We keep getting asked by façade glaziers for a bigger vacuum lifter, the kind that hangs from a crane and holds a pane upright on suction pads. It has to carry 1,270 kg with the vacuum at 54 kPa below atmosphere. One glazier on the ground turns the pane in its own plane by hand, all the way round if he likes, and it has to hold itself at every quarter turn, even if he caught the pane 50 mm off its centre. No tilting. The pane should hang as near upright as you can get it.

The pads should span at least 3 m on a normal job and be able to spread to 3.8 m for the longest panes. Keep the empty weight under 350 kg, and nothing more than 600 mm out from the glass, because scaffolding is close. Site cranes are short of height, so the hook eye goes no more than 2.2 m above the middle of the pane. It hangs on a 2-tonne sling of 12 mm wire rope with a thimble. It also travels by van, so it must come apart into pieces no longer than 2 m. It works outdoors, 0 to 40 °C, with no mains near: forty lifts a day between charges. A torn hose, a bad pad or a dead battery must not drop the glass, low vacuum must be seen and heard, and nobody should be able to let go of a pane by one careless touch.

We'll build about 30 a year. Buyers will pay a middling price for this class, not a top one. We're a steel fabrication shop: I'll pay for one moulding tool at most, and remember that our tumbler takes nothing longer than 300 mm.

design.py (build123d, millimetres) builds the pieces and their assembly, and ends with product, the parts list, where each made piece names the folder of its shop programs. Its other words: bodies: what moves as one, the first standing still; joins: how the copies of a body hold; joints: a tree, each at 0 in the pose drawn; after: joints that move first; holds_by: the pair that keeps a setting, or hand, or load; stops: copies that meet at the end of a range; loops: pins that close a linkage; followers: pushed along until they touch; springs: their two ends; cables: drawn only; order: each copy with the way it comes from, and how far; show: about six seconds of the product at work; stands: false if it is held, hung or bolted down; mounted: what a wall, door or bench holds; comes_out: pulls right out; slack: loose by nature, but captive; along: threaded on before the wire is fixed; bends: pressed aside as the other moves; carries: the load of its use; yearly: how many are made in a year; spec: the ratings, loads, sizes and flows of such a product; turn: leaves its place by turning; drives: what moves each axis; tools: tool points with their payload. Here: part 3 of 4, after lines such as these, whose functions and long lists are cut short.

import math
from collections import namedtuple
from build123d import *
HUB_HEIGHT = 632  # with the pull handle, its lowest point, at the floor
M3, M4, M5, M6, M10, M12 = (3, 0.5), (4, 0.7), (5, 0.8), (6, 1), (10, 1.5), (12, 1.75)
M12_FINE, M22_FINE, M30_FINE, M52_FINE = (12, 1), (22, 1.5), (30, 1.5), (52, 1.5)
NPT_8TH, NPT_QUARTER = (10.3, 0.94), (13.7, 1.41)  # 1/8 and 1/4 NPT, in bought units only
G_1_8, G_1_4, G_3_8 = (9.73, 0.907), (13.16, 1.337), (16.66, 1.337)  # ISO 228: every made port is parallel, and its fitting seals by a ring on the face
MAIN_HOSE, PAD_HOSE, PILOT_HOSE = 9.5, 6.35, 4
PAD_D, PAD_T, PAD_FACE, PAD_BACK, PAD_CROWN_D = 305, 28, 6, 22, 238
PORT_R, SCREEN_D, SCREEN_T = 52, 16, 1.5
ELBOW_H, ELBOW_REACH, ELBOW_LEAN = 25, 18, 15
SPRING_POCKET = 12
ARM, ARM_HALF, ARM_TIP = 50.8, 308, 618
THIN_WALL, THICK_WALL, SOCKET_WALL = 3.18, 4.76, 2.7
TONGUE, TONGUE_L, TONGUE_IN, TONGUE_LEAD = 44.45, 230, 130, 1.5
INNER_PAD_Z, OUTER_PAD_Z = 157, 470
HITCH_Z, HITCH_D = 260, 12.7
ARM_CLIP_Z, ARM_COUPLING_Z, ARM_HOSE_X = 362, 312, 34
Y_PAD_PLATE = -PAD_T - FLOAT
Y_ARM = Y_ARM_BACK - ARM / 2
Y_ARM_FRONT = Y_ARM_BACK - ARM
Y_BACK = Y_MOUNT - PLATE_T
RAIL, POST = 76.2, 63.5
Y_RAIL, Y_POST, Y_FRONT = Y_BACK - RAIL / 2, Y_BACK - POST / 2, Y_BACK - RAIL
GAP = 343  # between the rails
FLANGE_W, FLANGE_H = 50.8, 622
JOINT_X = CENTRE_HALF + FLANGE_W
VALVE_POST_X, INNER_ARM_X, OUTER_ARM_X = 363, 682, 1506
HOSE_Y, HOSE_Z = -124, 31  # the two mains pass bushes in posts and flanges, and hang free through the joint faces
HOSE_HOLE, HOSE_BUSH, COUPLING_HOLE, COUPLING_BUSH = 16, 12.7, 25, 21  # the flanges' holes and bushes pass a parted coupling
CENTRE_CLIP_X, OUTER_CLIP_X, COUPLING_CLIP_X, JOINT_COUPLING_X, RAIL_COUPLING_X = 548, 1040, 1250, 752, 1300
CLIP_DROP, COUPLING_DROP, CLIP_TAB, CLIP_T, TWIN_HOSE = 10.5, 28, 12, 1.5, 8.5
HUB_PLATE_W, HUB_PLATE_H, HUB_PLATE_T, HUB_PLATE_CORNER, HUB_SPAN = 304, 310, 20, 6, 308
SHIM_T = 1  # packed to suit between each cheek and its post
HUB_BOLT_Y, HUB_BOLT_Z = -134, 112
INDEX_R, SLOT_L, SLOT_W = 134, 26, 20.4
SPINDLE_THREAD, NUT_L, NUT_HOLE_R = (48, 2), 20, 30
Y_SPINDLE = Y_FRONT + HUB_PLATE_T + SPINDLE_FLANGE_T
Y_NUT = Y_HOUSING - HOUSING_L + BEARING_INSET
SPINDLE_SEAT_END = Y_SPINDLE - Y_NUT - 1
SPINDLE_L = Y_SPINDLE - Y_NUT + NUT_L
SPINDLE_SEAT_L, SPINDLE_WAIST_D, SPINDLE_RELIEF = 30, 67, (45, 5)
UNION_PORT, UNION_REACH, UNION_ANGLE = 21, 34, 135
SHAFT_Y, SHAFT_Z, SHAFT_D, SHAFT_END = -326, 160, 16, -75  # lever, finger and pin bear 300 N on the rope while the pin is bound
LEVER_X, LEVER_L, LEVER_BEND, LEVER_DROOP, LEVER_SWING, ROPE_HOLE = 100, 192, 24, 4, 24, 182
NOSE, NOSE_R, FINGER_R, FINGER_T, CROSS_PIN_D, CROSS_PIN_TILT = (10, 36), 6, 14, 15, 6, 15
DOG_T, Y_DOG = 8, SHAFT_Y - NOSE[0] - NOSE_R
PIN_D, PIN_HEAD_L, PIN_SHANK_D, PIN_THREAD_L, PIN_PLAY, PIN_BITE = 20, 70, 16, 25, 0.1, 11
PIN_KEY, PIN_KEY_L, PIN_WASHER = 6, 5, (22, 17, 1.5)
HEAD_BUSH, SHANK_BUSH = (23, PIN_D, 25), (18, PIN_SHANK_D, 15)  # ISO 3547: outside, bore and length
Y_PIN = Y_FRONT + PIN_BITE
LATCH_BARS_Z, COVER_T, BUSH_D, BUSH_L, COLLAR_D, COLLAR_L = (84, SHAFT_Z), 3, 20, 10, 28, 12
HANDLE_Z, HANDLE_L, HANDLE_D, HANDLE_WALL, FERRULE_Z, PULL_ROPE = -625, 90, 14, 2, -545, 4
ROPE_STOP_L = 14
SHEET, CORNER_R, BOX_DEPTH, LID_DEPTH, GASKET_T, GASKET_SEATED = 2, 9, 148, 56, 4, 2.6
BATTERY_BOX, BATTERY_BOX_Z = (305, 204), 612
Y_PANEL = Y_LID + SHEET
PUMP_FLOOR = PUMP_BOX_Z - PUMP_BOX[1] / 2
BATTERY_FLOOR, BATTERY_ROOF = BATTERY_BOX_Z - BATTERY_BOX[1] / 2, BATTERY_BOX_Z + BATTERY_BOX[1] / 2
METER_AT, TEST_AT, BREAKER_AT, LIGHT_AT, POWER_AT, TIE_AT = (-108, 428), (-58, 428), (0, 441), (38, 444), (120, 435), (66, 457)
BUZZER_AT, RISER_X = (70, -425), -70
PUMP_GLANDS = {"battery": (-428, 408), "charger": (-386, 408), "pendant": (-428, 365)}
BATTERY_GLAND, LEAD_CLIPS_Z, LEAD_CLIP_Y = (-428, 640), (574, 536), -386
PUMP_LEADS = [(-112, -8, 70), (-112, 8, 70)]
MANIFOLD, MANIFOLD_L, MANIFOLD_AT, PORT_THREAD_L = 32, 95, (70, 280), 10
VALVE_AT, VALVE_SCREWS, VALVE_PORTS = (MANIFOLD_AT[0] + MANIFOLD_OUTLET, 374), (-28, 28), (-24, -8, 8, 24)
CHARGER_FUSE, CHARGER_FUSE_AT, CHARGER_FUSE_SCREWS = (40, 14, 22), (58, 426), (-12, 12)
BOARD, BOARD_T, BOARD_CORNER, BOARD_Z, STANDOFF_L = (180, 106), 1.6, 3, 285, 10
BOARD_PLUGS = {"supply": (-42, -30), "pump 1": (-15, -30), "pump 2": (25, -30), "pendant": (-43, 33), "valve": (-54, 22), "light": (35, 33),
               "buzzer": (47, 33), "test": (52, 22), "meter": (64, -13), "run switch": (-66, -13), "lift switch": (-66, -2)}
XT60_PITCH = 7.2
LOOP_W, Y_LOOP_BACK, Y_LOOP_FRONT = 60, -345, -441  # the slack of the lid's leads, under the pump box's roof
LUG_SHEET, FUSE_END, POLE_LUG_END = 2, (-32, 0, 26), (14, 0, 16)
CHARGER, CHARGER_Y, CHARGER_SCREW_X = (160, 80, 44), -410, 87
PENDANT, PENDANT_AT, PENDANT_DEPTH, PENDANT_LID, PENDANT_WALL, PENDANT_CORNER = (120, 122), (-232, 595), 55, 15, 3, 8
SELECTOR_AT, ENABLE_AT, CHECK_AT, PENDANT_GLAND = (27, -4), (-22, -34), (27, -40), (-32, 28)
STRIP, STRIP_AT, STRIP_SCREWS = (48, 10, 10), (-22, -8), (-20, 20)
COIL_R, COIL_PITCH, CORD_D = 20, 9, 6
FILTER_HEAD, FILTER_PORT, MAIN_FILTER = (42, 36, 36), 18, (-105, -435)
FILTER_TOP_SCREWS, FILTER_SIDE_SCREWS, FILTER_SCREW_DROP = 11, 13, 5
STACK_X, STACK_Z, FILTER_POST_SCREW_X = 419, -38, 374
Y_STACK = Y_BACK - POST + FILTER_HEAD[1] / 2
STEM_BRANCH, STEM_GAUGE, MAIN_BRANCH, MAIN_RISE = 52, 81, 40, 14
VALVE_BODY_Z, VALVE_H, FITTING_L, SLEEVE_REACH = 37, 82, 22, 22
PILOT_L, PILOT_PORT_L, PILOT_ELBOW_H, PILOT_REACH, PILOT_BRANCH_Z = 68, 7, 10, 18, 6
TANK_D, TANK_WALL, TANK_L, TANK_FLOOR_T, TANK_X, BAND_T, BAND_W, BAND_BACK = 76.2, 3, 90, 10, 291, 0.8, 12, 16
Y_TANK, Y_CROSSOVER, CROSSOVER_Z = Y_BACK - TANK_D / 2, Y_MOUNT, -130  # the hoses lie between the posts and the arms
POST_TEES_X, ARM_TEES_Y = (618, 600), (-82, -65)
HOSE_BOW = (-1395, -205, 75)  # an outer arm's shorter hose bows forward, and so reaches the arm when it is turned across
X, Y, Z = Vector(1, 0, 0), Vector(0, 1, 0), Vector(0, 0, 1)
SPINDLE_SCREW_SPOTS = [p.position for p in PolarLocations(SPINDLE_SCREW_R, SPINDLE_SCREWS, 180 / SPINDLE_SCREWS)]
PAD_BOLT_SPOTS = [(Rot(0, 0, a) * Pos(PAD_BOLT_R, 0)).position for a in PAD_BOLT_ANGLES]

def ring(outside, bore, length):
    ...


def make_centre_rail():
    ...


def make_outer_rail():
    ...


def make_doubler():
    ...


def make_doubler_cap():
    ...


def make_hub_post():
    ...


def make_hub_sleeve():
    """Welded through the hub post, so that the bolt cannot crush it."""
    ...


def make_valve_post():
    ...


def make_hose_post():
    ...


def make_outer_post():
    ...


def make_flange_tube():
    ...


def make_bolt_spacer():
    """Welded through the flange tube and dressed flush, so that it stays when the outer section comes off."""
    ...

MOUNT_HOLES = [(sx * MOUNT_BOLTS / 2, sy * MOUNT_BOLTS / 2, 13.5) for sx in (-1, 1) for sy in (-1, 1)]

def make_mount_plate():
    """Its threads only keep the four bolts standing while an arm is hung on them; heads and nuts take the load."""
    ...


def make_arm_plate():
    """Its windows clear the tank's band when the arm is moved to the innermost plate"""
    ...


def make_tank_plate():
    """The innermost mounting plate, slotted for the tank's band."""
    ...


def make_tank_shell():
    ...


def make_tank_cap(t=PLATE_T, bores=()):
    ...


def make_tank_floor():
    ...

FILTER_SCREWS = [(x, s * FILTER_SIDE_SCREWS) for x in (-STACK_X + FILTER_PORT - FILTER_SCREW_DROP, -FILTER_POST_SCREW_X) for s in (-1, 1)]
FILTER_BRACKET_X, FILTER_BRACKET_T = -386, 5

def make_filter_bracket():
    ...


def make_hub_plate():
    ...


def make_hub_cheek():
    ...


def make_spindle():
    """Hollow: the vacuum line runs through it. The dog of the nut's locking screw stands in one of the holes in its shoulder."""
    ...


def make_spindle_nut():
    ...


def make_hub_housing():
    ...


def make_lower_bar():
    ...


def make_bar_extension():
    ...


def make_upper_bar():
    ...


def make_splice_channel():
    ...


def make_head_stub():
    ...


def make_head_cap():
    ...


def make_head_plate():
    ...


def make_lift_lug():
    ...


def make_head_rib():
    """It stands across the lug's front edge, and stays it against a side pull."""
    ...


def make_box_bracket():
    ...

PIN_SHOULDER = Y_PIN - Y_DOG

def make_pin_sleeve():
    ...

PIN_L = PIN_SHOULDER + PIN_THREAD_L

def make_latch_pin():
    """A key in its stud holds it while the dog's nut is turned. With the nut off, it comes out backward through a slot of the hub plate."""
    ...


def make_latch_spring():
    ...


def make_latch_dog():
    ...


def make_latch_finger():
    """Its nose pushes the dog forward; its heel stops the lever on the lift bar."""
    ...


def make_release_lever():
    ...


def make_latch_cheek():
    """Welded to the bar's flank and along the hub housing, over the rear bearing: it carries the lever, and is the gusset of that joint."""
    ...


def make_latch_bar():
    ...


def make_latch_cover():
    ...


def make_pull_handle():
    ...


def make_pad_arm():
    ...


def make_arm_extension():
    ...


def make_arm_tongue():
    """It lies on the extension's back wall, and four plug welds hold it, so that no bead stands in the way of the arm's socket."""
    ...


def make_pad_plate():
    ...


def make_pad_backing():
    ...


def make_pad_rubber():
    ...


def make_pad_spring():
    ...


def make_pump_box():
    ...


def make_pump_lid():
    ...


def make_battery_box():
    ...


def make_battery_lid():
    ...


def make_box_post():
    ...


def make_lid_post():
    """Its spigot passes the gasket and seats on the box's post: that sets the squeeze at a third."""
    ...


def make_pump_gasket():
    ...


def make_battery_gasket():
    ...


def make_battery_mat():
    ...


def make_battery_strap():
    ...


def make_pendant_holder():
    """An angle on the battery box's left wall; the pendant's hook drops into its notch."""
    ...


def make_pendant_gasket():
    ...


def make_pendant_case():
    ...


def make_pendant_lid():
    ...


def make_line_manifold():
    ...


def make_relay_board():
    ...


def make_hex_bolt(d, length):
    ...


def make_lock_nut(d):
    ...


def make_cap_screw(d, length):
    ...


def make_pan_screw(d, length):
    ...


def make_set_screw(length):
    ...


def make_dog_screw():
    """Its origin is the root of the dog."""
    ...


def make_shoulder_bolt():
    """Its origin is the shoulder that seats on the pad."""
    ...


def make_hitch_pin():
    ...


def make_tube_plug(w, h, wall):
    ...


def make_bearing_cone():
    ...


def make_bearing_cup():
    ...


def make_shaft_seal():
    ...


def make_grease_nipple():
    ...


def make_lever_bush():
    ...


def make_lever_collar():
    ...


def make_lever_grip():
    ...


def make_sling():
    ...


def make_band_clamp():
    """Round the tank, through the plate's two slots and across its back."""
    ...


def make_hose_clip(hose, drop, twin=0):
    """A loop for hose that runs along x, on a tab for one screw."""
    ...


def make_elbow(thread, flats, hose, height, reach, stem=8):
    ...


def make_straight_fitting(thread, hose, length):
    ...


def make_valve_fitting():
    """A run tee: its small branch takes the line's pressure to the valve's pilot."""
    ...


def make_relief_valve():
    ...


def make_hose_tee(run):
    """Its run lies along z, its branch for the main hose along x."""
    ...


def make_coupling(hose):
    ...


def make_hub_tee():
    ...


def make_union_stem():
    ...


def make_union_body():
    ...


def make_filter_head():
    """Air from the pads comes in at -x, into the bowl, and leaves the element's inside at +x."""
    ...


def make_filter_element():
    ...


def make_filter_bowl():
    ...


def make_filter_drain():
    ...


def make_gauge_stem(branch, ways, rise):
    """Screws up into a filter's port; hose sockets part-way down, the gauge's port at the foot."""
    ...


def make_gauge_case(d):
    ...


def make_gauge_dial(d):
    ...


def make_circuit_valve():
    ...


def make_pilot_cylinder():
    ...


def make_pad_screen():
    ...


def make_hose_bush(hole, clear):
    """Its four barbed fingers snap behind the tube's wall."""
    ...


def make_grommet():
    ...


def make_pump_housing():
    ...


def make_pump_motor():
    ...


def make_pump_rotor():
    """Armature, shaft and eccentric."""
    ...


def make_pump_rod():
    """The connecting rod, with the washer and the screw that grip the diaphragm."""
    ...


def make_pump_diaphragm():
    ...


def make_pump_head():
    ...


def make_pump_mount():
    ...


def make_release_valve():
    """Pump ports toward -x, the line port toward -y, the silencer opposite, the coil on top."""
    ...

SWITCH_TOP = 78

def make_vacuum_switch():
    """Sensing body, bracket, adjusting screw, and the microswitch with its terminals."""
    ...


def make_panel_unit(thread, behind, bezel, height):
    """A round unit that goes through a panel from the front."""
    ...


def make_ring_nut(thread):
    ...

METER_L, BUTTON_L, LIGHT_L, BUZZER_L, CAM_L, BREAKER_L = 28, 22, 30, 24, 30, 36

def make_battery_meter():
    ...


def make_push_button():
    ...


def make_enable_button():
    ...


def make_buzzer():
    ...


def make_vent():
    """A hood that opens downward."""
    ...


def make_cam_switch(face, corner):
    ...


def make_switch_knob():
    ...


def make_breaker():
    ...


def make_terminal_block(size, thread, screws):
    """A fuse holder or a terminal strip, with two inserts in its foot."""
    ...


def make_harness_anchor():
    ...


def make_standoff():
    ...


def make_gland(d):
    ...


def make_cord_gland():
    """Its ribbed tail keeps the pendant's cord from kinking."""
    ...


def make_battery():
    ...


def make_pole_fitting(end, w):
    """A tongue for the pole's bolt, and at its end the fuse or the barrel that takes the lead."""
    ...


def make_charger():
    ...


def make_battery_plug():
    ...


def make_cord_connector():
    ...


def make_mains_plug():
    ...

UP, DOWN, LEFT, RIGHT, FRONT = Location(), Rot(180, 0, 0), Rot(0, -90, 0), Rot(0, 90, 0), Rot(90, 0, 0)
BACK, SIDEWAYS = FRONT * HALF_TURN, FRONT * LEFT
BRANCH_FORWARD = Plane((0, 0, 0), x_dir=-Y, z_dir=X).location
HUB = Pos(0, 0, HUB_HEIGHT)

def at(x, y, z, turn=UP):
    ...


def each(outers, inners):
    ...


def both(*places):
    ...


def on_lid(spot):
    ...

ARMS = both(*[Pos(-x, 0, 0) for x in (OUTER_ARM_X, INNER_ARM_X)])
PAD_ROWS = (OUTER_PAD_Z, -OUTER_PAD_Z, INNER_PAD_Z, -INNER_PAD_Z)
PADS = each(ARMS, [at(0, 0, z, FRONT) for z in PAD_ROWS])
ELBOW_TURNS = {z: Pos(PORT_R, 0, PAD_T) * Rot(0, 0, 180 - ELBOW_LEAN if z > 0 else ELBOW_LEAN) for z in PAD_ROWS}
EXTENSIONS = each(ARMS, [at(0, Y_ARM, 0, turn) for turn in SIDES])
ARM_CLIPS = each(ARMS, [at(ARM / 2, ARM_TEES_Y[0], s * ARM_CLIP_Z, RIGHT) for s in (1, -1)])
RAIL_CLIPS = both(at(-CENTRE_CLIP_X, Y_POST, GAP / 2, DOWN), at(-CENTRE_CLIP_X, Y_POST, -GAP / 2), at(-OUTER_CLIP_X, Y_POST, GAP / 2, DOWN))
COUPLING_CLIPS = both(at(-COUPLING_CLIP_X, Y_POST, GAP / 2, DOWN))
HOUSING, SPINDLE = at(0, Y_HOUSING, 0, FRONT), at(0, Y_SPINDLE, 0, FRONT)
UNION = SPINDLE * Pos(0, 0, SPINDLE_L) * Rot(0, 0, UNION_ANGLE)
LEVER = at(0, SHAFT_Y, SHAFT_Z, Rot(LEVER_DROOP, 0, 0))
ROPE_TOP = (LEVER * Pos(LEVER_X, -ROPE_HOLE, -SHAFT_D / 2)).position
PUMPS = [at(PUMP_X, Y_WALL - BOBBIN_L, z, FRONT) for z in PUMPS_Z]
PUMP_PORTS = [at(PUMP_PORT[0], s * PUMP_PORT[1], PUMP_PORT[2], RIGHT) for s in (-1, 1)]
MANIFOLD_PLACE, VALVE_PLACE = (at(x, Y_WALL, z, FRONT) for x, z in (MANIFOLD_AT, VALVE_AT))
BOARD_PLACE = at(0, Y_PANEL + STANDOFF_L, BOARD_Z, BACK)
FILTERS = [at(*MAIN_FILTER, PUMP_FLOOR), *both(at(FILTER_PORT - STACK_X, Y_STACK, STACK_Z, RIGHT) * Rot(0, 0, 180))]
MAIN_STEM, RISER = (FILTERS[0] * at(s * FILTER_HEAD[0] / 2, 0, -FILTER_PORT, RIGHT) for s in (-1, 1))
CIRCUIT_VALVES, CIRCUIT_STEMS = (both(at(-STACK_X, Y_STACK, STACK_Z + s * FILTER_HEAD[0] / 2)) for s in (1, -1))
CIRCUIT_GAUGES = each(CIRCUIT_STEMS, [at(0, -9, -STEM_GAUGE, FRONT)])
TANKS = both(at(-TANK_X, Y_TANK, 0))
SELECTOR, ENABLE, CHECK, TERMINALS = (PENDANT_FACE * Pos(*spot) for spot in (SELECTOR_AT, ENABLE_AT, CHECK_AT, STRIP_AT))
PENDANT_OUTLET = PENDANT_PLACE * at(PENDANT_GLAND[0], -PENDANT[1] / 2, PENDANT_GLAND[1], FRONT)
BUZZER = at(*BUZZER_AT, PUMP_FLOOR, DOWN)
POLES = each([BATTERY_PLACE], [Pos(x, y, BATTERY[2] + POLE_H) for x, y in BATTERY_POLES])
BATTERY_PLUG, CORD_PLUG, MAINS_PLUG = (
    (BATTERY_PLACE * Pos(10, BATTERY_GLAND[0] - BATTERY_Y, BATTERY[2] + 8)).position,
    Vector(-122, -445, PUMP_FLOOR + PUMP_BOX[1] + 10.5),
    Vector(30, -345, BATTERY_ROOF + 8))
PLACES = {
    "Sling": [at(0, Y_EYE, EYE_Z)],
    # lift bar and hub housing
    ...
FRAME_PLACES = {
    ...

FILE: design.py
    "Hub nut": both(*[at(-HUB_SPAN / 2 - RAIL, HUB_BOLT_Y, s * HUB_BOLT_Z, LEFT) for s in (-1, 1)]),
    "Spindle": [SPINDLE],
    "Spindle screw": each([SPINDLE], [Pos(p) * DOWN for p in SPINDLE_SCREW_SPOTS]),
    "Bearing cone": PLACES["Bearing cup"],
    "Spindle nut": [at(0, Y_NUT, 0, FRONT)],
    "Nut locking screw": [SPINDLE * Pos(0, NUT_HOLE_R, SPINDLE_SEAT_END)],
    "Union stem": [UNION],
    "Hub tee": [SPINDLE * DOWN],
    "Tank shell": each(TANKS, [Pos(0, 0, -TANK_L / 2)]),
    "Tank cap": each(TANKS, [Pos(0, 0, TANK_L / 2)]),
    "Tank floor": each(TANKS, [at(0, 0, -TANK_L / 2, DOWN)]),
    "Tank fitting": each(TANKS, [at(0, 0, -TANK_L / 2 - TANK_FLOOR_T, DOWN)]),
    "Tank band": TANKS,
    "Filter bracket": both(at(FILTER_BRACKET_X, Y_BACK - POST, STACK_Z, FRONT)),
    "Filter screw": both(*[at(x, Y_BACK - POST - FILTER_BRACKET_T, STACK_Z + z, FRONT) for x, z in FILTER_SCREWS]),
    "Filter head": FILTERS[1:],
    "Filter element": FILTERS[1:],
    "Filter bowl": FILTERS[1:],
    "Filter drain": FILTERS[1:],
    "Circuit valve": CIRCUIT_VALVES,
    "Pilot cylinder": CIRCUIT_VALVES,
    "Valve fitting": each(CIRCUIT_VALVES, [Pos(0, 0, VALVE_H)]),
    "Pilot elbow": each(CIRCUIT_VALVES, [at(-PILOT_L, 0, VALVE_BODY_Z, LEFT) * Rot(0, 0, -90)]),
    "Gauge stem": CIRCUIT_STEMS,
    "Circuit gauge": CIRCUIT_GAUGES,
    "Circuit gauge dial": CIRCUIT_GAUGES,
    "Main tee": both(at(-TANK_X, Y_CROSSOVER, CROSSOVER_Z, BRANCH_FORWARD), *[at(-x, HOSE_Y, s * HOSE_Z, BRANCH_FORWARD) for x, s in zip(POST_TEES_X, (1, -1))]),
    "Main coupling": both(*[at(-JOINT_COUPLING_X, HOSE_Y, s * HOSE_Z, RIGHT) for s in (1, -1)], *[at(-RAIL_COUPLING_X, Y_POST + s * TWIN_HOSE, GAP / 2 - COUPLING_DROP, RIGHT) for s in (1, -1)]),
    "Post bush": both(*[at(way * POST / 2 - INNER_ARM_X, HOSE_Y, s * HOSE_Z, turn) for way, turn in ((1, RIGHT), (-1, LEFT)) for s in (1, -1)]),
    "Flange bush": both(*[at(way * FLANGE_W - JOINT_X, HOSE_Y, s * HOSE_Z, turn) for way, turn in ((1, RIGHT), (-1, LEFT)) for s in (1, -1)]),
    "Rail clip": RAIL_CLIPS,
    "Coupling clip": COUPLING_CLIPS,
    "Clip screw": each(RAIL_CLIPS + COUPLING_CLIPS, [Pos(CLIP_TAB, 0, CLIP_T)]),
    "Arm clip screw": each(ARM_CLIPS, [Pos(0, CLIP_TAB, CLIP_T)]),
    "Pad arm": each(ARMS, [at(0, Y_ARM, 0)]),
    "Arm plate": each(ARMS, [at(0, Y_ARM_FRONT, 0, FRONT)]),
    "Arm washer": each(ARMS, [at(x, Y_BACK, z, FRONT) for x, z, _ in MOUNT_HOLES]),
    "Arm bolt": each(ARMS, [at(x, Y_BACK - 2.5, z, FRONT) for x, z, _ in MOUNT_HOLES]),
    "Arm nut": each(ARMS, [at(x, Y_ARM_FRONT, z, BACK) for x, z, _ in MOUNT_HOLES]),
    "Arm extension": EXTENSIONS,
    "Arm tongue": each(EXTENSIONS, [Pos(0, (ARM - TONGUE) / 2 - SOCKET_WALL)]),
    "Arm plug": each(EXTENSIONS, [Pos(0, 0, ARM_TIP)]),
    "Hitch pin": each(ARMS, [at(-ARM / 2, Y_ARM, s * HITCH_Z, LEFT) for s in (1, -1)]),
    "Arm clip": ARM_CLIPS,
    "Arm tee": each(ARMS, [at(ARM_HOSE_X, y, s * HOSE_Z) for y, s in zip(ARM_TEES_Y, (1, -1))]),
    "Arm coupling": each(ARMS, [at(ARM_HOSE_X, ARM_TEES_Y[0], s * ARM_COUPLING_Z) for s in (1, -1)]),
    "Pad plate": each(PADS, [Pos(0, 0, -Y_PAD_PLATE)]),
    "Pad spring": each(PADS, [Pos(0, 0, PAD_T - SPRING_POCKET)]),
}
PAD_PLACES = {
    "Pad backing": PADS,
    "Suction pad": PADS,
    "Pad screen": each(PADS, [Pos(PORT_R, 0, PAD_FACE + 1.2)]),
    "Pad bolt": each(PADS, [Pos(p + Z * PAD_T) for p in PAD_BOLT_SPOTS]),
    "Pad elbow": each(ARMS, [at(0, 0, z, FRONT) * ELBOW_TURNS[z] for z in PAD_ROWS]),
}
COLLARS = each(PLACES["Lever bush"], [at(0, 0, 2.1, Rot(0, 0, 180))])
PLACES |= FRAME_PLACES | PAD_PLACES | {
    "Latch pin": [at(0, Y_PIN, INDEX_R, FRONT)],
    "Pin washer": [at(0, Y_PIN - PIN_HEAD_L, INDEX_R, FRONT)],
    "Latch dog": [at(0, Y_DOG, INDEX_R, FRONT)],
    "Dog nut": [at(0, Y_DOG - DOG_T, INDEX_R, FRONT)],
    "Release lever": [LEVER],
    "Latch finger": [at(FINGER_T / 2, SHAFT_Y, SHAFT_Z, SIDEWAYS)],
    "Cross pin": [LEVER * Rot(CROSS_PIN_TILT, 0, 0) * at(0, FINGER_R, 0, FRONT)],
    "Lever collar": COLLARS,
    "Collar screw": each(COLLARS, [at(0, SHAFT_D / 2 + 8, COLLAR_L / 2, Rot(-90, 0, 0))]),
    "Lever grip": [LEVER * at(LEVER_X, -72, 0, FRONT)],
    "Rope stop": [LEVER * Pos(LEVER_X, -ROPE_HOLE, SHAFT_D / 2)],
    "Pull handle": [at(ROPE_TOP.X - HANDLE_L / 2, ROPE_TOP.Y, HANDLE_Z, RIGHT)],
    "Rope ferrule": [at(ROPE_TOP.X, ROPE_TOP.Y, FERRULE_Z)],
    "Power knob": [on_lid(POWER_AT)],
    "Selector knob": [SELECTOR],
    "Pump rotor": PUMPS,
    "Pump rod": PUMPS,
}


def copies(name, piece):
    return [HUB * place * piece for place in PLACES[name]]


if __name__ == "__main__":
    pan_3x6, pan_4x8, pan_4x10 = make_pan_screw(3, 6), make_pan_screw(4, 8), make_pan_screw(4, 10)
    nut_12, nut_16 = make_lock_nut(12), make_lock_nut(16)
    knob, clip = make_switch_knob(), make_hose_clip(PAD_HOSE, ARM_HOSE_X - ARM / 2)
    fitting = make_straight_fitting(G_1_4, MAIN_HOSE, FITTING_L)
    filter_head, filter_element, filter_bowl, filter_drain = make_filter_head(), make_filter_element(), make_filter_bowl(), make_filter_drain()
    assembly = Compound(children=[
        *copies("Sling", make_sling()),  # Sling
        *copies("Hub housing", make_hub_housing()),  # Hub housing
        *copies("Lower bar", make_lower_bar()),  # Lower bar
        *copies("Bar extension", make_bar_extension()),  # Bar extension
        *copies("Upper bar", make_upper_bar()),  # Upper bar
        *copies("Splice channel", make_splice_channel()),  # Splice channel
        *copies("Splice bolt", make_hex_bolt(16, 160)),  # Splice bolt
        *copies("Splice washer", ring(30, 17, 3)),  # Splice washer
        *copies("Splice nut", nut_16),  # Splice nut
        *copies("Head stub", make_head_stub()),  # Head stub
        *copies("Head cap", make_head_cap()),  # Head cap
        *copies("Head plate", make_head_plate()),  # Head plate
        *copies("Lift lug", make_lift_lug()),  # Lift lug
        *copies("Head rib", make_head_rib()),  # Head rib
        *copies("Box bracket", make_box_bracket()),  # Box bracket
        *copies("Bearing cup", make_bearing_cup()),  # Bearing cup
        *copies("Bearing cone", make_bearing_cone()),  # Bearing cone
        *copies("Shaft seal", make_shaft_seal()),  # Shaft seal
        *copies("Grease nipple", make_grease_nipple()),  # Grease nipple
        *copies("Spindle", make_spindle()),  # Spindle
        *copies("Spindle screw", make_cap_screw(10, 35)),  # Spindle screw
        *copies("Spindle nut", make_spindle_nut()),  # Spindle nut
        *copies("Nut locking screw", make_dog_screw()),  # Nut locking screw
        *copies("Union stem", make_union_stem()),  # Union stem
        *copies("Union body", make_union_body()),  # Union body
        *copies("Hub tee", make_hub_tee()),  # Hub tee
        *copies("Pin sleeve", make_pin_sleeve()),  # Pin sleeve
        *copies("Pin head bush", ring(*HEAD_BUSH)),  # Pin head bush
        *copies("Pin shank bush", ring(*SHANK_BUSH)),  # Pin shank bush
        *copies("Pin washer", ring(*PIN_WASHER)),  # Pin washer
        *copies("Latch cheek", make_latch_cheek()),  # Latch cheek
        *copies("Latch bar", make_latch_bar()),  # Latch bar
        *copies("Latch cover", make_latch_cover()),  # Latch cover
        *copies("Cover screw", make_pan_screw(5, 10)),  # Cover screw
        *copies("Lever bush", make_lever_bush()),  # Lever bush
        *copies("Latch spring", make_latch_spring()),  # Latch spring
        *copies("Latch pin", make_latch_pin()),  # Latch pin
        *copies("Latch dog", make_latch_dog()),  # Latch dog
        *copies("Dog nut", nut_12),  # Dog nut
        *copies("Release lever", make_release_lever()),  # Release lever
        *copies("Latch finger", make_latch_finger()),  # Latch finger
        *copies("Cross pin", ring(CROSS_PIN_D, 3.6, 2 * FINGER_R)),  # Cross pin
        *copies("Lever collar", make_lever_collar()),  # Lever collar
        *copies("Collar screw", make_set_screw(8)),  # Collar screw
        *copies("Lever grip", make_lever_grip()),  # Lever grip
        *copies("Rope stop", ring(10, PULL_ROPE + 0.2, ROPE_STOP_L)),  # Rope stop
        *copies("Pull handle", make_pull_handle()),  # Pull handle
        *copies("Rope ferrule", ring(11, 6, 36)),  # Rope ferrule
        *copies("Pump box", make_pump_box()),  # Pump box
        *copies("Pump lid", make_pump_lid()),  # Pump lid
        *copies("Pump gasket", make_pump_gasket()),  # Pump gasket
        *copies("Battery box", make_battery_box()),  # Battery box
        *copies("Battery lid", make_battery_lid()),  # Battery lid
        *copies("Battery gasket", make_battery_gasket()),  # Battery gasket
        *copies("Box post", make_box_post()),  # Box post
        *copies("Lid post", make_lid_post()),  # Lid post
        *copies("Lid screw", make_cap_screw(6, 65)),  # Lid screw
        *copies("Box screw", make_cap_screw(6, 8)),  # Box screw
        *copies("Pump housing", make_pump_housing()),  # Pump housing
        *copies("Pump motor", make_pump_motor()),  # Pump motor
        *copies("Pump rotor", make_pump_rotor()),  # Pump rotor
        *copies("Pump rod", make_pump_rod()),  # Pump rod
        *copies("Pump diaphragm", make_pump_diaphragm()),  # Pump diaphragm
        *copies("Pump head", make_pump_head()),  # Pump head
        *copies("Pump head screw", make_pan_screw(4, 30)),  # Pump head screw
        *copies("Pump mount", make_pump_mount()),  # Pump mount
        *copies("Pump mount screw", make_pan_screw(5, 8)),  # Pump mount screw
        *copies("Check valve", make_straight_fitting(NPT_8TH, PAD_HOSE, 34)),  # Check valve
        *copies("Pump fitting", make_straight_fitting(NPT_8TH, PAD_HOSE, FITTING_L)),  # Pump fitting
        *copies("Release valve", make_release_valve()),  # Release valve
        *copies("Line manifold", make_line_manifold()),  # Line manifold
        *copies("Manifold fitting", fitting),  # Manifold fitting

        *copies("Vacuum switch", make_vacuum_switch()),  # Vacuum switch
        *copies("Relief valve", make_relief_valve()),  # Relief valve
        *copies("Charger fuse", make_terminal_block(CHARGER_FUSE, M4, CHARGER_FUSE_SCREWS)),  # Charger fuse
        *copies("Unit screw", pan_4x10),  # Unit screw
        *copies("Main filter head", filter_head),  # Main filter head
        *copies("Main filter element", filter_element),  # Main filter element
        *copies("Main filter bowl", filter_bowl),  # Main filter bowl
        *copies("Main filter drain", filter_drain),  # Main filter drain
        *copies("Main filter screw", pan_4x10),  # Main filter screw
        *copies("Riser elbow", make_elbow(NPT_QUARTER, 16, MAIN_HOSE, 14, 14)),  # Riser elbow
        *copies("Grommet", make_grommet()),  # Grommet
        *copies("Main gauge stem", make_gauge_stem(MAIN_BRANCH, [X], MAIN_RISE)),  # Main gauge stem
        *copies("Main gauge", make_gauge_case(55)),  # Main gauge
        *copies("Main gauge dial", make_gauge_dial(55)),  # Main gauge dial
        *copies("Buzzer", make_buzzer()),  # Buzzer
        *copies("Lift light", make_panel_unit(M22_FINE, LIGHT_L, 30, 12)),  # Lift light
        *copies("Lamp nut", make_ring_nut(M22_FINE)),  # Lamp nut
        *copies("Vent", make_vent()),  # Vent
        *copies("Vent nut", make_ring_nut(M22_FINE)),  # Vent nut
        *copies("Battery gauge", make_battery_meter()),  # Battery gauge
        *copies("Battery gauge nut", make_ring_nut(M52_FINE)),  # Battery gauge nut
        *copies("Test button", make_push_button()),  # Test button
        *copies("Enable button", make_enable_button()),  # Enable button
        *copies("Button nut", make_ring_nut(M12_FINE)),  # Button nut
        *copies("Power switch", make_cam_switch(44, 3)),  # Power switch
        *copies("Power knob", knob),  # Power knob
        *copies("Selector switch", make_cam_switch(36, 17)),  # Selector switch
        *copies("Selector knob", knob),  # Selector knob
        *copies("Switch nut", make_ring_nut(M30_FINE)),  # Switch nut
        *copies("Circuit breaker", make_breaker()),  # Circuit breaker
        *copies("Harness anchor", make_harness_anchor()),  # Harness anchor
        *copies("Panel screw", pan_4x8),  # Panel screw
        *copies("Relay board", make_relay_board()),  # Relay board
        *copies("Board standoff", make_standoff()),  # Board standoff
        *copies("Board screw", pan_3x6),  # Board screw
        *copies("Standoff screw", pan_3x6),  # Standoff screw
        *copies("Cable gland", make_gland(16)),  # Cable gland
        *copies("Cord gland", make_cord_gland()),  # Cord gland
        *copies("Gland nut", make_ring_nut((16, 1.5))),  # Gland nut
        *copies("Battery mat", make_battery_mat()),  # Battery mat
        *copies("Battery", make_battery()),  # Battery
        *copies("Battery fuse", make_pole_fitting(FUSE_END, 22)),  # Battery fuse
        *copies("Pole lug", make_pole_fitting(POLE_LUG_END, 8)),  # Pole lug
        *copies("Pole bolt", make_hex_bolt(5, 10)),  # Pole bolt
        *copies("Battery strap", make_battery_strap()),  # Battery strap
        *copies("Strap bolt", make_hex_bolt(5, 12)),  # Strap bolt
        *copies("Charger", make_charger()),  # Charger
        *copies("Pendant holder", make_pendant_holder()),  # Pendant holder
        *copies("Case screw", make_pan_screw(5, 12)),  # Case screw
        *copies("Case nut", make_lock_nut(5)),  # Case nut
        *copies("Lead clip", clip),  # Lead clip
        *copies("Lead clip screw", make_pan_screw(3, 10)),  # Lead clip screw
        *copies("Lead clip nut", make_lock_nut(3)),  # Lead clip nut
        *copies("Pendant case", make_pendant_case()),  # Pendant case
        *copies("Pendant lid", make_pendant_lid()),  # Pendant lid
        *copies("Pendant gasket", make_pendant_gasket()),  # Pendant gasket
        *copies("Terminal strip", make_terminal_block(STRIP, M3, STRIP_SCREWS)),  # Terminal strip
        *copies("Strip screw", make_pan_screw(3, 8)),  # Strip screw
        *copies("Pendant screw", make_pan_screw(3.5, 19)),  # Pendant screw
        *copies("Pendant gland", make_gland(12)),  # Pendant gland
        *copies("Pendant gland nut", make_ring_nut((12, 1.5))),  # Pendant gland nut
        *copies("Battery plug", make_battery_plug()),  # Battery plug
        *copies("Cord connector", make_cord_connector()),  # Cord connector
        *copies("Mains plug", make_mains_plug()),  # Mains plug
        *copies("Centre rail", make_centre_rail()),  # Centre rail
        *copies("Doubler", make_doubler()),  # Doubler
        *copies("Doubler cap", make_doubler_cap()),  # Doubler cap
        *copies("Hub post", make_hub_post()),  # Hub post
        *copies("Hub sleeve", make_hub_sleeve()),  # Hub sleeve
        *copies("Valve post", make_valve_post()),  # Valve post
        *copies("Hose post", make_hose_post()),  # Hose post
        *copies("Outer post", make_outer_post()),  # Outer post
        *copies("Flange tube", make_flange_tube()),  # Flange tube
        *copies("Outer rail", make_outer_rail()),  # Outer rail
        *copies("Tank plate", make_tank_plate()),  # Tank plate
        *copies("Mount plate", make_mount_plate()),  # Mount plate
        *copies("Bolt spacer", make_bolt_spacer()),  # Bolt spacer
        *copies("Joint bolt", make_hex_bolt(10, 130)),  # Joint bolt
        *copies("Joint washer", ring(20, 10.5, 2)),  # Joint washer
        *copies("Joint nut", make_lock_nut(10)),  # Joint nut
        *copies("Flange plug", make_tube_plug(FLANGE_W, RAIL, THIN_WALL)),  # Flange plug
        *copies("Rail plug", make_tube_plug(POST, POST, THIN_WALL)),  # Rail plug
        *copies("Hub plate", make_hub_plate()),  # Hub plate
        *copies("Hub cheek", make_hub_cheek()),  # Hub cheek
        *copies("Hub bolt", make_hex_bolt(16, 110)),  # Hub bolt
        *copies("Hub shim", ring(40, 17, SHIM_T)),  # Hub shim
        *copies("Hub nut", nut_16),  # Hub nut
        *copies("Tank shell", make_tank_shell()),  # Tank shell
        *copies("Tank cap", make_tank_cap()),  # Tank cap
        *copies("Tank floor", make_tank_floor()),  # Tank floor
        *copies("Tank fitting", fitting),  # Tank fitting
        *copies("Tank band", make_band_clamp()),  # Tank band
        *copies("Filter bracket", make_filter_bracket()),  # Filter bracket
        *copies("Filter screw", make_pan_screw(4, 12)),  # Filter screw
        *copies("Filter head", filter_head),  # Filter head
        *copies("Filter element", filter_element),  # Filter element
        *copies("Filter bowl", filter_bowl),  # Filter bowl
        *copies("Filter drain", filter_drain),  # Filter drain
        *copies("Circuit valve", make_circuit_valve()),  # Circuit valve
        *copies("Pilot cylinder", make_pilot_cylinder()),  # Pilot cylinder
        *copies("Valve fitting", make_valve_fitting()),  # Valve fitting
        *copies("Pilot elbow", make_elbow(M5, 8, PILOT_HOSE, PILOT_ELBOW_H, PILOT_REACH, 5)),  # Pilot elbow
        *copies("Gauge stem", make_gauge_stem(STEM_BRANCH, [-X, Y], 0)),  # Gauge stem
        *copies("Circuit gauge", make_gauge_case(42)),  # Circuit gauge
        *copies("Circuit gauge dial", make_gauge_dial(42)),  # Circuit gauge dial
        *copies("Main tee", make_hose_tee(MAIN_HOSE)),  # Main tee
        *copies("Main coupling", make_coupling(MAIN_HOSE)),  # Main coupling
        *copies("Post bush", make_hose_bush(HOSE_HOLE, HOSE_BUSH)),  # Post bush
        *copies("Flange bush", make_hose_bush(COUPLING_HOLE, COUPLING_BUSH)),  # Flange bush
        *copies("Rail clip", make_hose_clip(MAIN_HOSE, CLIP_DROP, TWIN_HOSE)),  # Rail clip
        *copies("Coupling clip", make_hose_clip(MAIN_HOSE, COUPLING_DROP, TWIN_HOSE)),  # Coupling clip
        *copies("Clip screw", pan_3x6),  # Clip screw
        *copies("Pad arm", make_pad_arm()),  # Pad arm
        *copies("Arm plate", make_arm_plate()),  # Arm plate
        *copies("Arm washer", ring(24, 13, 2.5)),  # Arm washer
        *copies("Arm bolt", make_hex_bolt(12, 35)),  # Arm bolt
        *copies("Arm nut", nut_12),  # Arm nut
        *copies("Arm extension", make_arm_extension()),  # Arm extension
        *copies("Arm tongue", make_arm_tongue()),  # Arm tongue
        *copies("Arm plug", make_tube_plug(ARM, ARM, SOCKET_WALL)),  # Arm plug
        *copies("Hitch pin", make_hitch_pin()),  # Hitch pin
        *copies("Arm clip", clip),  # Arm clip
        *copies("Arm clip screw", pan_3x6),  # Arm clip screw
        *copies("Arm tee", make_hose_tee(PAD_HOSE)),  # Arm tee
        *copies("Arm coupling", make_coupling(PAD_HOSE)),  # Arm coupling
        *copies("Pad plate", make_pad_plate()),  # Pad plate
        *copies("Pad spring", make_pad_spring()),  # Pad spring
        *copies("Pad backing", make_pad_backing()),  # Pad backing
        *copies("Suction pad", make_pad_rubber()),  # Suction pad
        *copies("Pad screen", make_pad_screen()),  # Pad screen
        *copies("Pad bolt", make_shoulder_bolt()),  # Pad bolt
        *copies("Pad elbow", make_elbow(G_1_8, 13, PAD_HOSE, ELBOW_H, ELBOW_REACH)),  # Pad elbow
    ])


# ---------------------------------------------------------------- hoses and cables

RED, GREEN, BLACK, GREY = "#8e1620 rubber", "#1f8a48 rubber", "black rubber", "#b4b4b4 rubber"


def spot(place, x=0, y=0, z=0):
    return (place * Pos(x, y, z)).position


def course(corners, radius):
    """Points and directions along straight runs, each corner rounded as widely as its neighbours allow."""
    points = [Vector(c) for c in corners]
    runs = [(b - a).normalized() for a, b in zip(points, points[1:])]
    turns = [0, *(math.tan(math.radians(a.get_angle(b)) / 2) for a, b in zip(runs, runs[1:])), 0]
    room = [(b - a).length / max(s + t, 1e-6) for a, b, s, t in zip(points, points[1:], turns, turns[1:])]
    marks = [(points[0], runs[0])]
    for k in range(1, len(runs)):
        r = min(room[k - 1], room[k], radius)
        marks.append((points[k] - runs[k - 1] * r * turns[k], runs[k - 1]))
        if turns[k] > 0.5:
            inward = (runs[k] - runs[k - 1]).normalized()
            marks.append((points[k] + inward * r * (math.hypot(1, turns[k]) - 1), (runs[k] + runs[k - 1]).normalized()))
        marks.append((points[k] + runs[k] * r * turns[k], runs[k]))
    marks.append((points[-1], runs[-1]))
    return [a for a, b in zip(marks, marks[1:]) if (b[0] - a[0]).length > 1] + marks[-1:]


def laid(d, finish, marks, body, first=None, last=None):
    bodies = [first or body, *[body] * (len(marks) - 2), last or body]
    return {"d": d, "finish": finish, "through": [[b, [round(v, 2) for v in p + Z * HUB_HEIGHT], [round(v, 3) for v in way]] for b, (p, way) in zip(bodies, marks)]}


def cable(d, finish, corners, body="bar", place=UP, radius=60, **ends):
    return laid(d, finish, course([spot(place, *c) for c in corners], radius), body, **ends)


def pad_hoses(k, arm):
    """Each of an arm's two tees feeds the far pad on its own side and the near pad on the other."""
    hoses = []
    for s, y, finish in zip((1, -1), ARM_TEES_Y, (GREEN, RED) if k % 2 else (RED, GREEN)):
        far, near = s * OUTER_PAD_Z, -s * INNER_PAD_Z
        socket = {z: [spot(at(0, 0, z, FRONT) * ELBOW_TURNS[z], 0, reach, ELBOW_H) for reach in (ELBOW_REACH - 6, ELBOW_REACH + 20)] for z in (far, near)}
        coupling = (ARM_HOSE_X, ARM_TEES_Y[0], s * ARM_COUPLING_Z)
        for z, corners in ((near, [(ARM_HOSE_X, y, -s * 75), (ARM_HOSE_X, y, s * 175), (ARM_HOSE_X, ARM_TEES_Y[0], s * 230)]), (far, [(ARM_HOSE_X, ARM_TEES_Y[0], s * 388)])):
            hoses.append(cable(PAD_HOSE, finish, [*socket[z], *corners, coupling], f"arm {k + 1}", arm, 45, first=f"pad {4 * k + PAD_ROWS.index(z) + 1}"))
    return hoses


def frame_hoses(k, side):
    """The mains of one half: red is fed from the left valve and green from the right."""
    own, clip_z, coupling_z, tip = (RED, GREEN)[k], GAP / 2 - CLIP_DROP, GAP / 2 - COUPLING_DROP, ARM_HOSE_X + SLEEVE_REACH - 6
    branch_z, drop = STACK_Z - FILTER_HEAD[0] / 2 - STEM_BRANCH, HOSE_Y - 56

    def into_tee(s, n):
        """From the rail clip above (s = 1) or below, round into the branch of post tee n."""
        x, z = -POST_TEES_X[n], (HOSE_Z, -HOSE_Z)[n]
        return [(-CENTRE_CLIP_X + 38, Y_POST, s * clip_z), (-CENTRE_CLIP_X - 45, Y_POST, s * clip_z), (-642, drop + 10, s * 112), (x, drop, z), (x, HOSE_Y - SLEEVE_REACH + 4, z)]

    across = [(-STACK_X, Y_STACK + SLEEVE_REACH - 6, branch_z), (-STACK_X, Y_CROSSOVER, branch_z), (-350, Y_CROSSOVER, CROSSOVER_Z), (-230, Y_CROSSOVER, CROSSOVER_Z),
              (0, Y_CROSSOVER, -145), (230, Y_CROSSOVER, -140), (420, Y_CROSSOVER, -122), *[(-x, y, -z) for x, y, z in into_tee(1, 1 - k)]]
    hoses = [(own, None, [(-STACK_X - SLEEVE_REACH + 6, Y_STACK, branch_z), (-485, Y_STACK, branch_z), *into_tee(-1, 1 - k)]), (own, None, across),
             (own, None, [(-TANK_X, Y_CROSSOVER - SLEEVE_REACH + 10, CROSSOVER_Z), (-TANK_X, Y_TANK, CROSSOVER_Z), (-TANK_X, Y_TANK, -TANK_L / 2 - TANK_FLOOR_T - FITTING_L + 6)])]
    for s, finish, bow, inner_y, outer_y in ((1, GREEN, [], *ARM_TEES_Y), (-1, RED, [HOSE_BOW], *ARM_TEES_Y[::-1])):
        z, y = s * HOSE_Z, Y_POST + s * TWIN_HOSE
        joint, rail = (-JOINT_COUPLING_X, HOSE_Y, z), (-RAIL_COUPLING_X, y, coupling_z)
        hoses += [(finish, f"arm {2 * k + 2}", [(tip - INNER_ARM_X, inner_y, z), (-462, inner_y, z), (-492, -108, z + 84), (-562, HOSE_Y, z), joint]),
                  (finish, None, [joint, (-935, HOSE_Y, z), (-990, y, clip_z), (-1090, y, clip_z), (-1200, y, coupling_z), rail]),
                  (finish, f"arm {2 * k + 1}", [(tip - OUTER_ARM_X, outer_y, -z), (-1350, outer_y, -z), *bow, (-1385, y, coupling_z), rail])]
    return [cable(MAIN_HOSE, finish, corners, "frame", side, 36, first=arm) for finish, arm, corners in hoses]


def hub_hose():
    """From the tee behind the spindle to both circuits' valves."""
    y, top = Y_SPINDLE + SLEEVE_REACH, STACK_Z + FILTER_HEAD[0] / 2 + VALVE_H + FITTING_L
    half = [(-STACK_X, Y_STACK, top - 6), (-STACK_X, Y_STACK, top + 28), (-434, Y_CROSSOVER, top + 52), (-236, Y_CROSSOVER, top + 40), (-250, Y_CROSSOVER, 0), (-120, Y_CROSSOVER, 0), (-55, y, 0)]
    return cable(MAIN_HOSE, "#3c1820 rubber", half + [(-x, y, -z) for x, y, z in half[::-1]], "frame", radius=36)


def pilot_hose(valve):
    """From the tee on a circuit valve's line side to its pilot."""
    x, z = -PILOT_L - PILOT_ELBOW_H, VALVE_H + PILOT_BRANCH_Z
    return cable(PILOT_HOSE, "clear", [(6 - PILOT_REACH, 0, z), (x, 0, z), (x, 0, VALVE_BODY_Z + PILOT_REACH - 6)], "frame", valve, 25)


def strip_terminal(x):
    return spot(TERMINALS, x, 0, -PENDANT_WALL - STRIP[2])


def pendant_cord():
    """Out of the pendant, between the boxes, up behind them, down the coil and into the pump box."""
    spine = Spline((104, -280, 712), (150, -284, 732), (222, -320, 668), (290, -385, 590), (318, -400, 430), (346, -400, 268))
    steps, coil = 4 * round(spine.length / COIL_PITCH) + 2, []
    for k in range(steps + 1):
        along, turn = spine % (k / steps), k * math.pi / 2
        out = (Y - along * Y.dot(along)).normalized()
        side = along.cross(out)
        way = (side * math.cos(turn) - out * math.sin(turn)) * COIL_R + along * COIL_PITCH / math.tau
        coil.append((spine @ (k / steps) + (out * math.cos(turn) + side * math.sin(turn)) * COIL_R, way.normalized()))
    (start, start_way), (end, end_way), (y, z) = coil[0], coil[-1], PUMP_GLANDS["pendant"]
    outlet, rear, plug = spot(PENDANT_OUTLET), strip_terminal(PENDANT_GLAND[0] - STRIP_AT[0]), board_plug("pendant")
    stub = course([rear, (outlet.X, outlet.Y, rear.Z), (outlet.X, outlet.Y, CORD_PLUG.Z), CORD_PLUG - X * 85, CORD_PLUG - X * 45], 22)
    head = course([CORD_PLUG + X * 45, (116, CORD_PLUG.Y, CORD_PLUG.Z), (100, start.Y, CORD_PLUG.Z), start - start_way * 60, start], 22)
    tail = course([end, end + end_way * 34, (264, y, z), (100, y, z), *service_loop(plug, 10)[::-1]], 60)
    return [laid(CORD_D, GREY, stub, "bar"), laid(CORD_D, "#20242e rubber", head[:-1] + coil + tail[1:], "bar")]


def pull_rope():
    """It hangs on a stop sleeve over the lever. Its spare length is tied in a hank; the end loops through the handle and back into the ferrule."""
    x, y, z = ROPE_TOP
    hank = [corner for k in range(3) for corner in ((x + 4 * k, y + 5 * k, -345), (x - 56 + 9 * k, y + 5 * k, -345), (x - 44 + 7 * k, y + 5 * k + 3, -172), (x + 4, y + 5 * k + 5, -172))]
    loop = [(x, y, FERRULE_Z + 70), (x, y, FERRULE_Z - 10), (x + HANDLE_L / 2 + 14, y, HANDLE_Z + 30), (x + HANDLE_L / 2 + 14, y, HANDLE_Z), (x - HANDLE_L / 2 - 14, y, HANDLE_Z),
            (x - HANDLE_L / 2 - 14, y, HANDLE_Z + 30), (x, y, FERRULE_Z - 10), (x, y, FERRULE_Z + 30)]
    top = spot(PLACES["Rope stop"][0], z=ROPE_STOP_L)
    rope = cable(PULL_ROPE, "steel", [(x, y, z), *hank, *loop], "handle", first="lever")
    return rope | {"through": cable(PULL_ROPE, "steel", [top, ROPE_TOP], "lever")["through"][:1] + rope["through"]}


def board_plug(name, offset=0):
    return spot(BOARD_PLACE, BOARD_PLUGS[name][0], BOARD_PLUGS[name][1] + offset, BOARD_T)


def lead(d, finish, start, end, y):
    """Out of one terminal along y, across at that depth, and into the other."""
    return cable(d, finish, [start, (start.X, y, start.Z), (end.X, y, end.Z), end], radius=20)


def service_loop(start, k, near=-469):
    """From a terminal on the lid to its anchor and round a loop in the box, so that the opened lid hangs on its lanyard with its plugs in."""
    x, z = TIE_AT[0] + 2.5 * k - 8, TIE_AT[1] - 9
    return [start, (start.X, near, start.Z), (x, Y_PANEL + 22, z), (x, Y_LOOP_BACK, z), (x - LOOP_W, Y_LOOP_BACK, z), (x - LOOP_W, Y_LOOP_FRONT, z)]


def looped(d, finish, start, ends, k):
    return cable(d, finish, [*service_loop(start, k), (ends[0].X, Y_LOOP_FRONT, ends[0].Z), *ends], radius=20)


def bar_cables():
    (battery_y, battery_z), (charger_y, charger_z) = PUMP_GLANDS["battery"], PUMP_GLANDS["charger"]
    live, switched, charge = (spot(on_lid(POWER_AT), x, y, -CAM_L) for x, y in ((8, -3), (-8, -3), (8, 2)))
    fused_in, fused_out = (spot(on_lid(BREAKER_AT), x, -10, -SHEET - BREAKER_L) for x in (8, -8))
    plus, minus, riser = board_plug("supply", XT60_PITCH / 2), board_plug("supply", -XT60_PITCH / 2), Vector(RISER_X, MAIN_FILTER[1], PUMP_FLOOR)
    source, sink, charger_end = Vector(125, *BATTERY_GLAND), Vector(162, battery_y, battery_z), Vector(162, charger_y, charger_z)
    inlet, outlet = (spot(p, z=FITTING_L - 6) for p in PLACES["Manifold fitting"])
    branch, clip_x = spot(MAIN_STEM, SLEEVE_REACH - 6, 0, -MAIN_BRANCH), BATTERY_BOX[0] / 2 + ARM_HOSE_X - ARM / 2
    buzzer, anchor, eyelet = spot(BUZZER, z=-BUZZER_L), spot(PLACES["Harness anchor"][0], z=16), spot(PLACES["Box screw"][2], z=M6[0])
    tap, fused = (spot(PLACES["Charger fuse"][0], x, 0, CHARGER_FUSE[2]) for x in CHARGER_FUSE_SCREWS)
    return [
        cable(MAIN_HOSE, RED, [branch, (branch.X, branch.Y, 45), (-100, -452, 52), spot(UNION, 85, 0, UNION_PORT), spot(UNION, UNION_REACH - 6, 0, UNION_PORT)]),
        cable(MAIN_HOSE, RED, [riser - Z * 10, riser + Z * 32, (-8, -400, 242), (8, inlet.Y, inlet.Z), inlet], radius=30),
        cable(MAIN_HOSE, RED, [outlet, spot(VALVE_PLACE, 0, -40, MANIFOLD / 2)]),
        *[cable(PAD_HOSE, "clear", [spot(pump * port, z=length - 6), spot(pump * port, z=length + 22), spot(VALVE_PLACE, -48, y, MANIFOLD / 2), spot(VALVE_PLACE, -19, y, MANIFOLD / 2)])
          for (pump, port, length), y in zip([(pump, *end) for pump in PUMPS for end in zip(PUMP_PORTS, (34, FITTING_L))], VALVE_PORTS)],
        # battery, by its fuse and plug, to the power switch, the breaker and the board
        *[cable(4.5, finish, [pole, pole + Z * 14, BATTERY_PLUG + (-110, y, 34), BATTERY_PLUG + (-92, y, 0), BATTERY_PLUG + (-30, y, 0)], radius=18)
          for finish, y, pole in zip((RED, BLACK), (8, -8), (spot(POLES[0], *FUSE_END), spot(POLES[1], *POLE_LUG_END)))],
        cable(9, BLACK, [BATTERY_PLUG + X * 30, BATTERY_PLUG + X * 80, source, source + X * 87, (236, -330, 612), (302, -340, 500), (290, -400, 415), (230, battery_y, battery_z), sink], radius=34),
        cable(4.5, RED, [sink, sink - X * 72, *service_loop(live, 9, Y_LOOP_FRONT)[::-1]], radius=20),
        cable(4.5, BLACK, [sink, sink - X * 90, *service_loop(minus, 8, Y_LOOP_FRONT)[::-1]], radius=20),
        lead(4.5, RED, switched, fused_in, -455),
        lead(4.5, RED, fused_out, plus, -452),
        *[looped(3.5, finish, board_plug(f"pump {k + 1}", -s * XT60_PITCH / 2), [spot(pump, *terminal)], 2 * k + (s > 0))
          for k, pump in enumerate(PUMPS) for s, finish, terminal in zip((-1, 1), (RED, BLACK), PUMP_LEADS)],
        # charger
        cable(6, RED, [(CHARGER[0] / 2 - 2, LEAD_CLIP_Y, BATTERY_ROOF + 16), (clip_x + 10, LEAD_CLIP_Y, BATTERY_ROOF + 16), (clip_x, LEAD_CLIP_Y, 610), (clip_x, LEAD_CLIP_Y, 503),
                       (228, LEAD_CLIP_Y, 465), (228, charger_y, charger_z), charger_end], radius=24),
        cable(2.5, RED, [charger_end, charger_end - X * 40, (fused.X, charger_y, fused.Z), fused], radius=20),
        looped(4.5, RED, charge, [tap], -1),
        cable(2.5, BLACK, [charger_end, charger_end - X * 40, *service_loop(minus + X * 2, 4, Y_LOOP_FRONT)[::-1]], radius=20),
        cable(6, BLACK, [(2 - CHARGER[0] / 2, CHARGER_Y, BATTERY_ROOF + 14), (-140, CHARGER_Y, BATTERY_ROOF + 14), (-140, CHARGER_Y + 20, 764), (0, -385, 768), (92, -375, 778), MAINS_PLUG + X * 62, MAINS_PLUG - X * 18]),
        # signals, each a cable of two or three cores
        lead(4, GREY, board_plug("meter"), spot(on_lid(METER_AT), z=-METER_L), -462),
        lead(4, GREY, board_plug("test"), spot(on_lid(TEST_AT), z=-BUTTON_L), -468),
        lead(4, GREY, board_plug("light"), spot(on_lid(LIGHT_AT), z=-LIGHT_L), -466),
        looped(4, GREY, board_plug("valve"), [spot(VALVE_PLACE, 0, 10, 72)], 7),
        *[looped(4, GREY, board_plug(name), [spot(switch, 0, 0, SWITCH_TOP)], 5 + k) for k, (name, switch) in enumerate(zip(("run switch", "lift switch"), PLACES["Vacuum switch"]))],
        cable(4, GREY, [board_plug("buzzer"), board_plug("buzzer") + Y * 36, (60, -470, 440), (60, -437, 440), buzzer + Z * 70 - Y * 12, buzzer + Z * 22, buzzer], radius=20),
        *[lead(3, GREY, strip_terminal(x), spot(unit, z=-length), -455) for x, unit, length in ((-2, ENABLE, BUTTON_L), (6, CHECK, BUTTON_L), (14, SELECTOR, CAM_L))],
        *pendant_cord(),
        # the opened lid hangs on this lanyard before its wires come taut
        cable(1.5, "steel", [anchor, anchor + Y * 40, (-40, -440, anchor.Z + 6), eyelet + Vector(0, -110, 0), eyelet], radius=30),
        pull_rope()]


# ---------------------------------------------------------------- the product

def named(*kinds):
    return [f"{kind}-{k + 1}" for kind in kinds for k in range(len(PLACES[kind]))]


def share(k, shares, *kinds):
    """The k-th of so many equal shares of each kind's copies."""
    return [name for kind in kinds for n in [len(PLACES[kind]) // shares] for name in named(kind)[k * n:(k + 1) * n]]


def world(point):
    return [round(v, 3) for v in Vector(point) + Z * HUB_HEIGHT]


def place_of(name):
    kind, _, number = name.rpartition("-")
    return PLACES[kind][int(number) - 1]


def put(names, way=Z, travel=60):
    return {"put": list(names), "from": [round(v, 4) for v in way], "travel": travel}


def fit(names, travel=40, way=Z):
    """Steps that bring each copy in along its own axis, as a screw goes in."""
    steps = {}
    for name in names:
        place = place_of(name)
        steps.setdefault(tuple(round(v, 3) + 0 for v in spot(place, *way) - place.position), []).append(name)
    return [put(group, direction, travel) for direction, group in steps.items()]


def aside(name, steps, way, travel):
    """A group that is built on the bench and then brought in."""
    return [{"group": name, "steps": steps}, put([f"@{name}"], way, travel)]


def pairs(how, firsts, seconds):
    """Joins between two lists, the shorter shared out evenly over the longer."""
    count = max(len(firsts), len(seconds))
    return [[firsts[k * len(firsts) // count], seconds[k * len(seconds) // count], how] for k in range(count)]


def made(finish, material="structural steel S355", **words):
    return {"material": material, "finish": finish, **words}


def bought(name, finish=None, grams=None, threads=None, material=None):
    return {"bought": name, **{word: value for word, value in (("finish", finish), ("grams", grams), ("threads", threads), ("material", material)) if value}}


def male(thread, start, end):
    start, end = ([0, 0, p] if isinstance(p, (int, float)) else list(p) for p in (start, end))
    return {"male": True, "d": thread[0], "pitch": thread[1], "from": start, "to": end}


def female(thread, start, end):
    return male(thread, start, end) | {"male": False}


YELLOW, ZINC, NICKEL, DARK = "#d6b812 paint", "zinc steel", "nickel", "black plastic"
PAINTED = ["Hub housing", "Lower bar", "Bar extension", "Upper bar", "Splice channel", "Head stub", "Head cap", "Head plate", "Lift lug", "Head rib", "Box bracket", "Pin sleeve", "Latch cheek", "Latch bar",
           "Latch cover", "Centre rail", "Doubler", "Doubler cap", "Hub post", "Hub sleeve", "Valve post", "Hose post", "Outer post", "Flange tube", "Outer rail", "Tank plate", "Mount plate", "Hub plate",
           "Hub cheek", "Bolt spacer", "Tank shell", "Tank cap", "Tank floor", "Pad arm", "Arm plate", "Arm extension", "Arm tongue", "Pad plate"]
MADE = {name: made(YELLOW) for name in PAINTED} | {
    **{name: made(YELLOW, "steel DC01") for name in ("Pump box", "Pump lid", "Battery box", "Battery lid")},
    **{name: made(YELLOW, "mild steel S235") for name in ("Box post", "Lid post", "Pendant holder")},
    "Filter bracket": made(ZINC),
    **{name: made(ZINC, "case-hardening steel 16MnCr5") for name in ("Latch dog", "Latch finger")},
    "Suction pad": made("black rubber", "rubber EPDM"),
    **{name: made("black rubber", "foam") for name in ("Pump gasket", "Battery gasket", "Pendant gasket", "Battery mat")},  # closed-cell EPDM
    **{name: made("#aeb3bd paint", "PA12") for name in ("Pendant case", "Pendant lid")},
    **{name: made("steel", "stainless steel 304") for name in ("Pad spring", "Latch spring")},
    "Spindle": made("blackened steel", "alloy steel 42CrMo4", threads=[male(SPINDLE_THREAD, SPINDLE_SEAT_END + SPINDLE_RELIEF[1], SPINDLE_L)]),
    "Spindle nut": made(ZINC, "steel C45", threads=[female(SPINDLE_THREAD, 0, NUT_L)]),
    "Latch pin": made("blackened steel", "alloy steel 42CrMo4", threads=[male(M12, PIN_SHOULDER + DOG_T / 2, PIN_L)]),
    "Release lever": made(ZINC),
    "Battery strap": made(ZINC, "steel DC01"),
    "Pad backing": made("aluminium", "aluminium 6061-T6"),
    "Line manifold": made("aluminium", "aluminium 6061-T6"),
    "Pull handle": made("#27324e anodised aluminium", "aluminium 6061-T6"),
    "Relay board": made("green", "FR4")}

PUMP = "diaphragm vacuum pump, brushed motor 12 V 12 A 3000 rpm, 28 l/min, to -78 kPa"
FILTER = "air filter 1/4 NPT with bowl and drain"
BEARING = "tapered roller bearing 30214, 70 x 125 x 26.25"
UNION_UNIT, PILOT_UNIT = "rotary union G3/8 with sealing ring, one passage, for vacuum", "pilot-operated check valve 1/4 NPT for vacuum, with return throttle and M5 pilot port, opening at +20 kPa"
POWER_UNIT, SELECTOR_UNIT = "rotary power switch 12 V 40 A with detent", "three-position selector switch 12 V 6 A with detent and spring return"
FITTING = bought("hose fitting G1/4 with sealing ring x 3/8 inch", "brass", 22, [male(G_1_4, 0, -8)], "brass")
HOSE_CLIP = bought("hose clip 1/4 inch", "#9aa6c0 plastic", 2, material="PA6")
FILTER_PARTS = {
    "head": bought(FILTER, DARK, 90, [
        *[female(NPT_QUARTER, (s * FILTER_HEAD[0] / 2, 0, -FILTER_PORT), (s * (FILTER_HEAD[0] / 2 - 9), 0, -FILTER_PORT)) for s in (-1, 1)],
        *[female(M4, (0, s * FILTER_TOP_SCREWS, 0), (0, s * FILTER_TOP_SCREWS, -9)) for s in (-1, 1)],
        *[female(M4, (s * FILTER_SIDE_SCREWS, FILTER_HEAD[1] / 2, -FILTER_SCREW_DROP), (s * FILTER_SIDE_SCREWS, FILTER_HEAD[1] / 2 - 9, -FILTER_SCREW_DROP)) for s in (-1, 1)]], "aluminium"),
    "element": bought(FILTER, "white plastic", 4, material="PP"), "bowl": bought(FILTER, "#aab4e0 clear", 18, material="PC"), "drain": bought(FILTER, DARK, 6, material="acetal")}


def gauge(name, d, top):
    unit = f"vacuum gauge {d} mm, 1/8 NPT, -100 to {top} kPa"
    return {name: bought(unit, "#39404f paint", 2 * d, [male(NPT_8TH, 0, -7)], "stainless steel 304"), f"{name} dial": bought(unit, "white paint", 5, material="aluminium")}


def stem_threads(rise):
    return [male(NPT_QUARTER, 0, 8), female(NPT_8TH, (-rise, -9, -STEM_GAUGE), (-rise, 1, -STEM_GAUGE))]


def inserts(thread, screws):
    return [female(thread, (x, 0, 0), (x, 0, 2.5 * thread[0])) for x in screws]


def ring_nut(thread):
    return bought(f"panel ring nut M{thread[0]}x{thread[1]}", NICKEL, thread[0] // 2, [female(thread, 0, 5)], "brass")
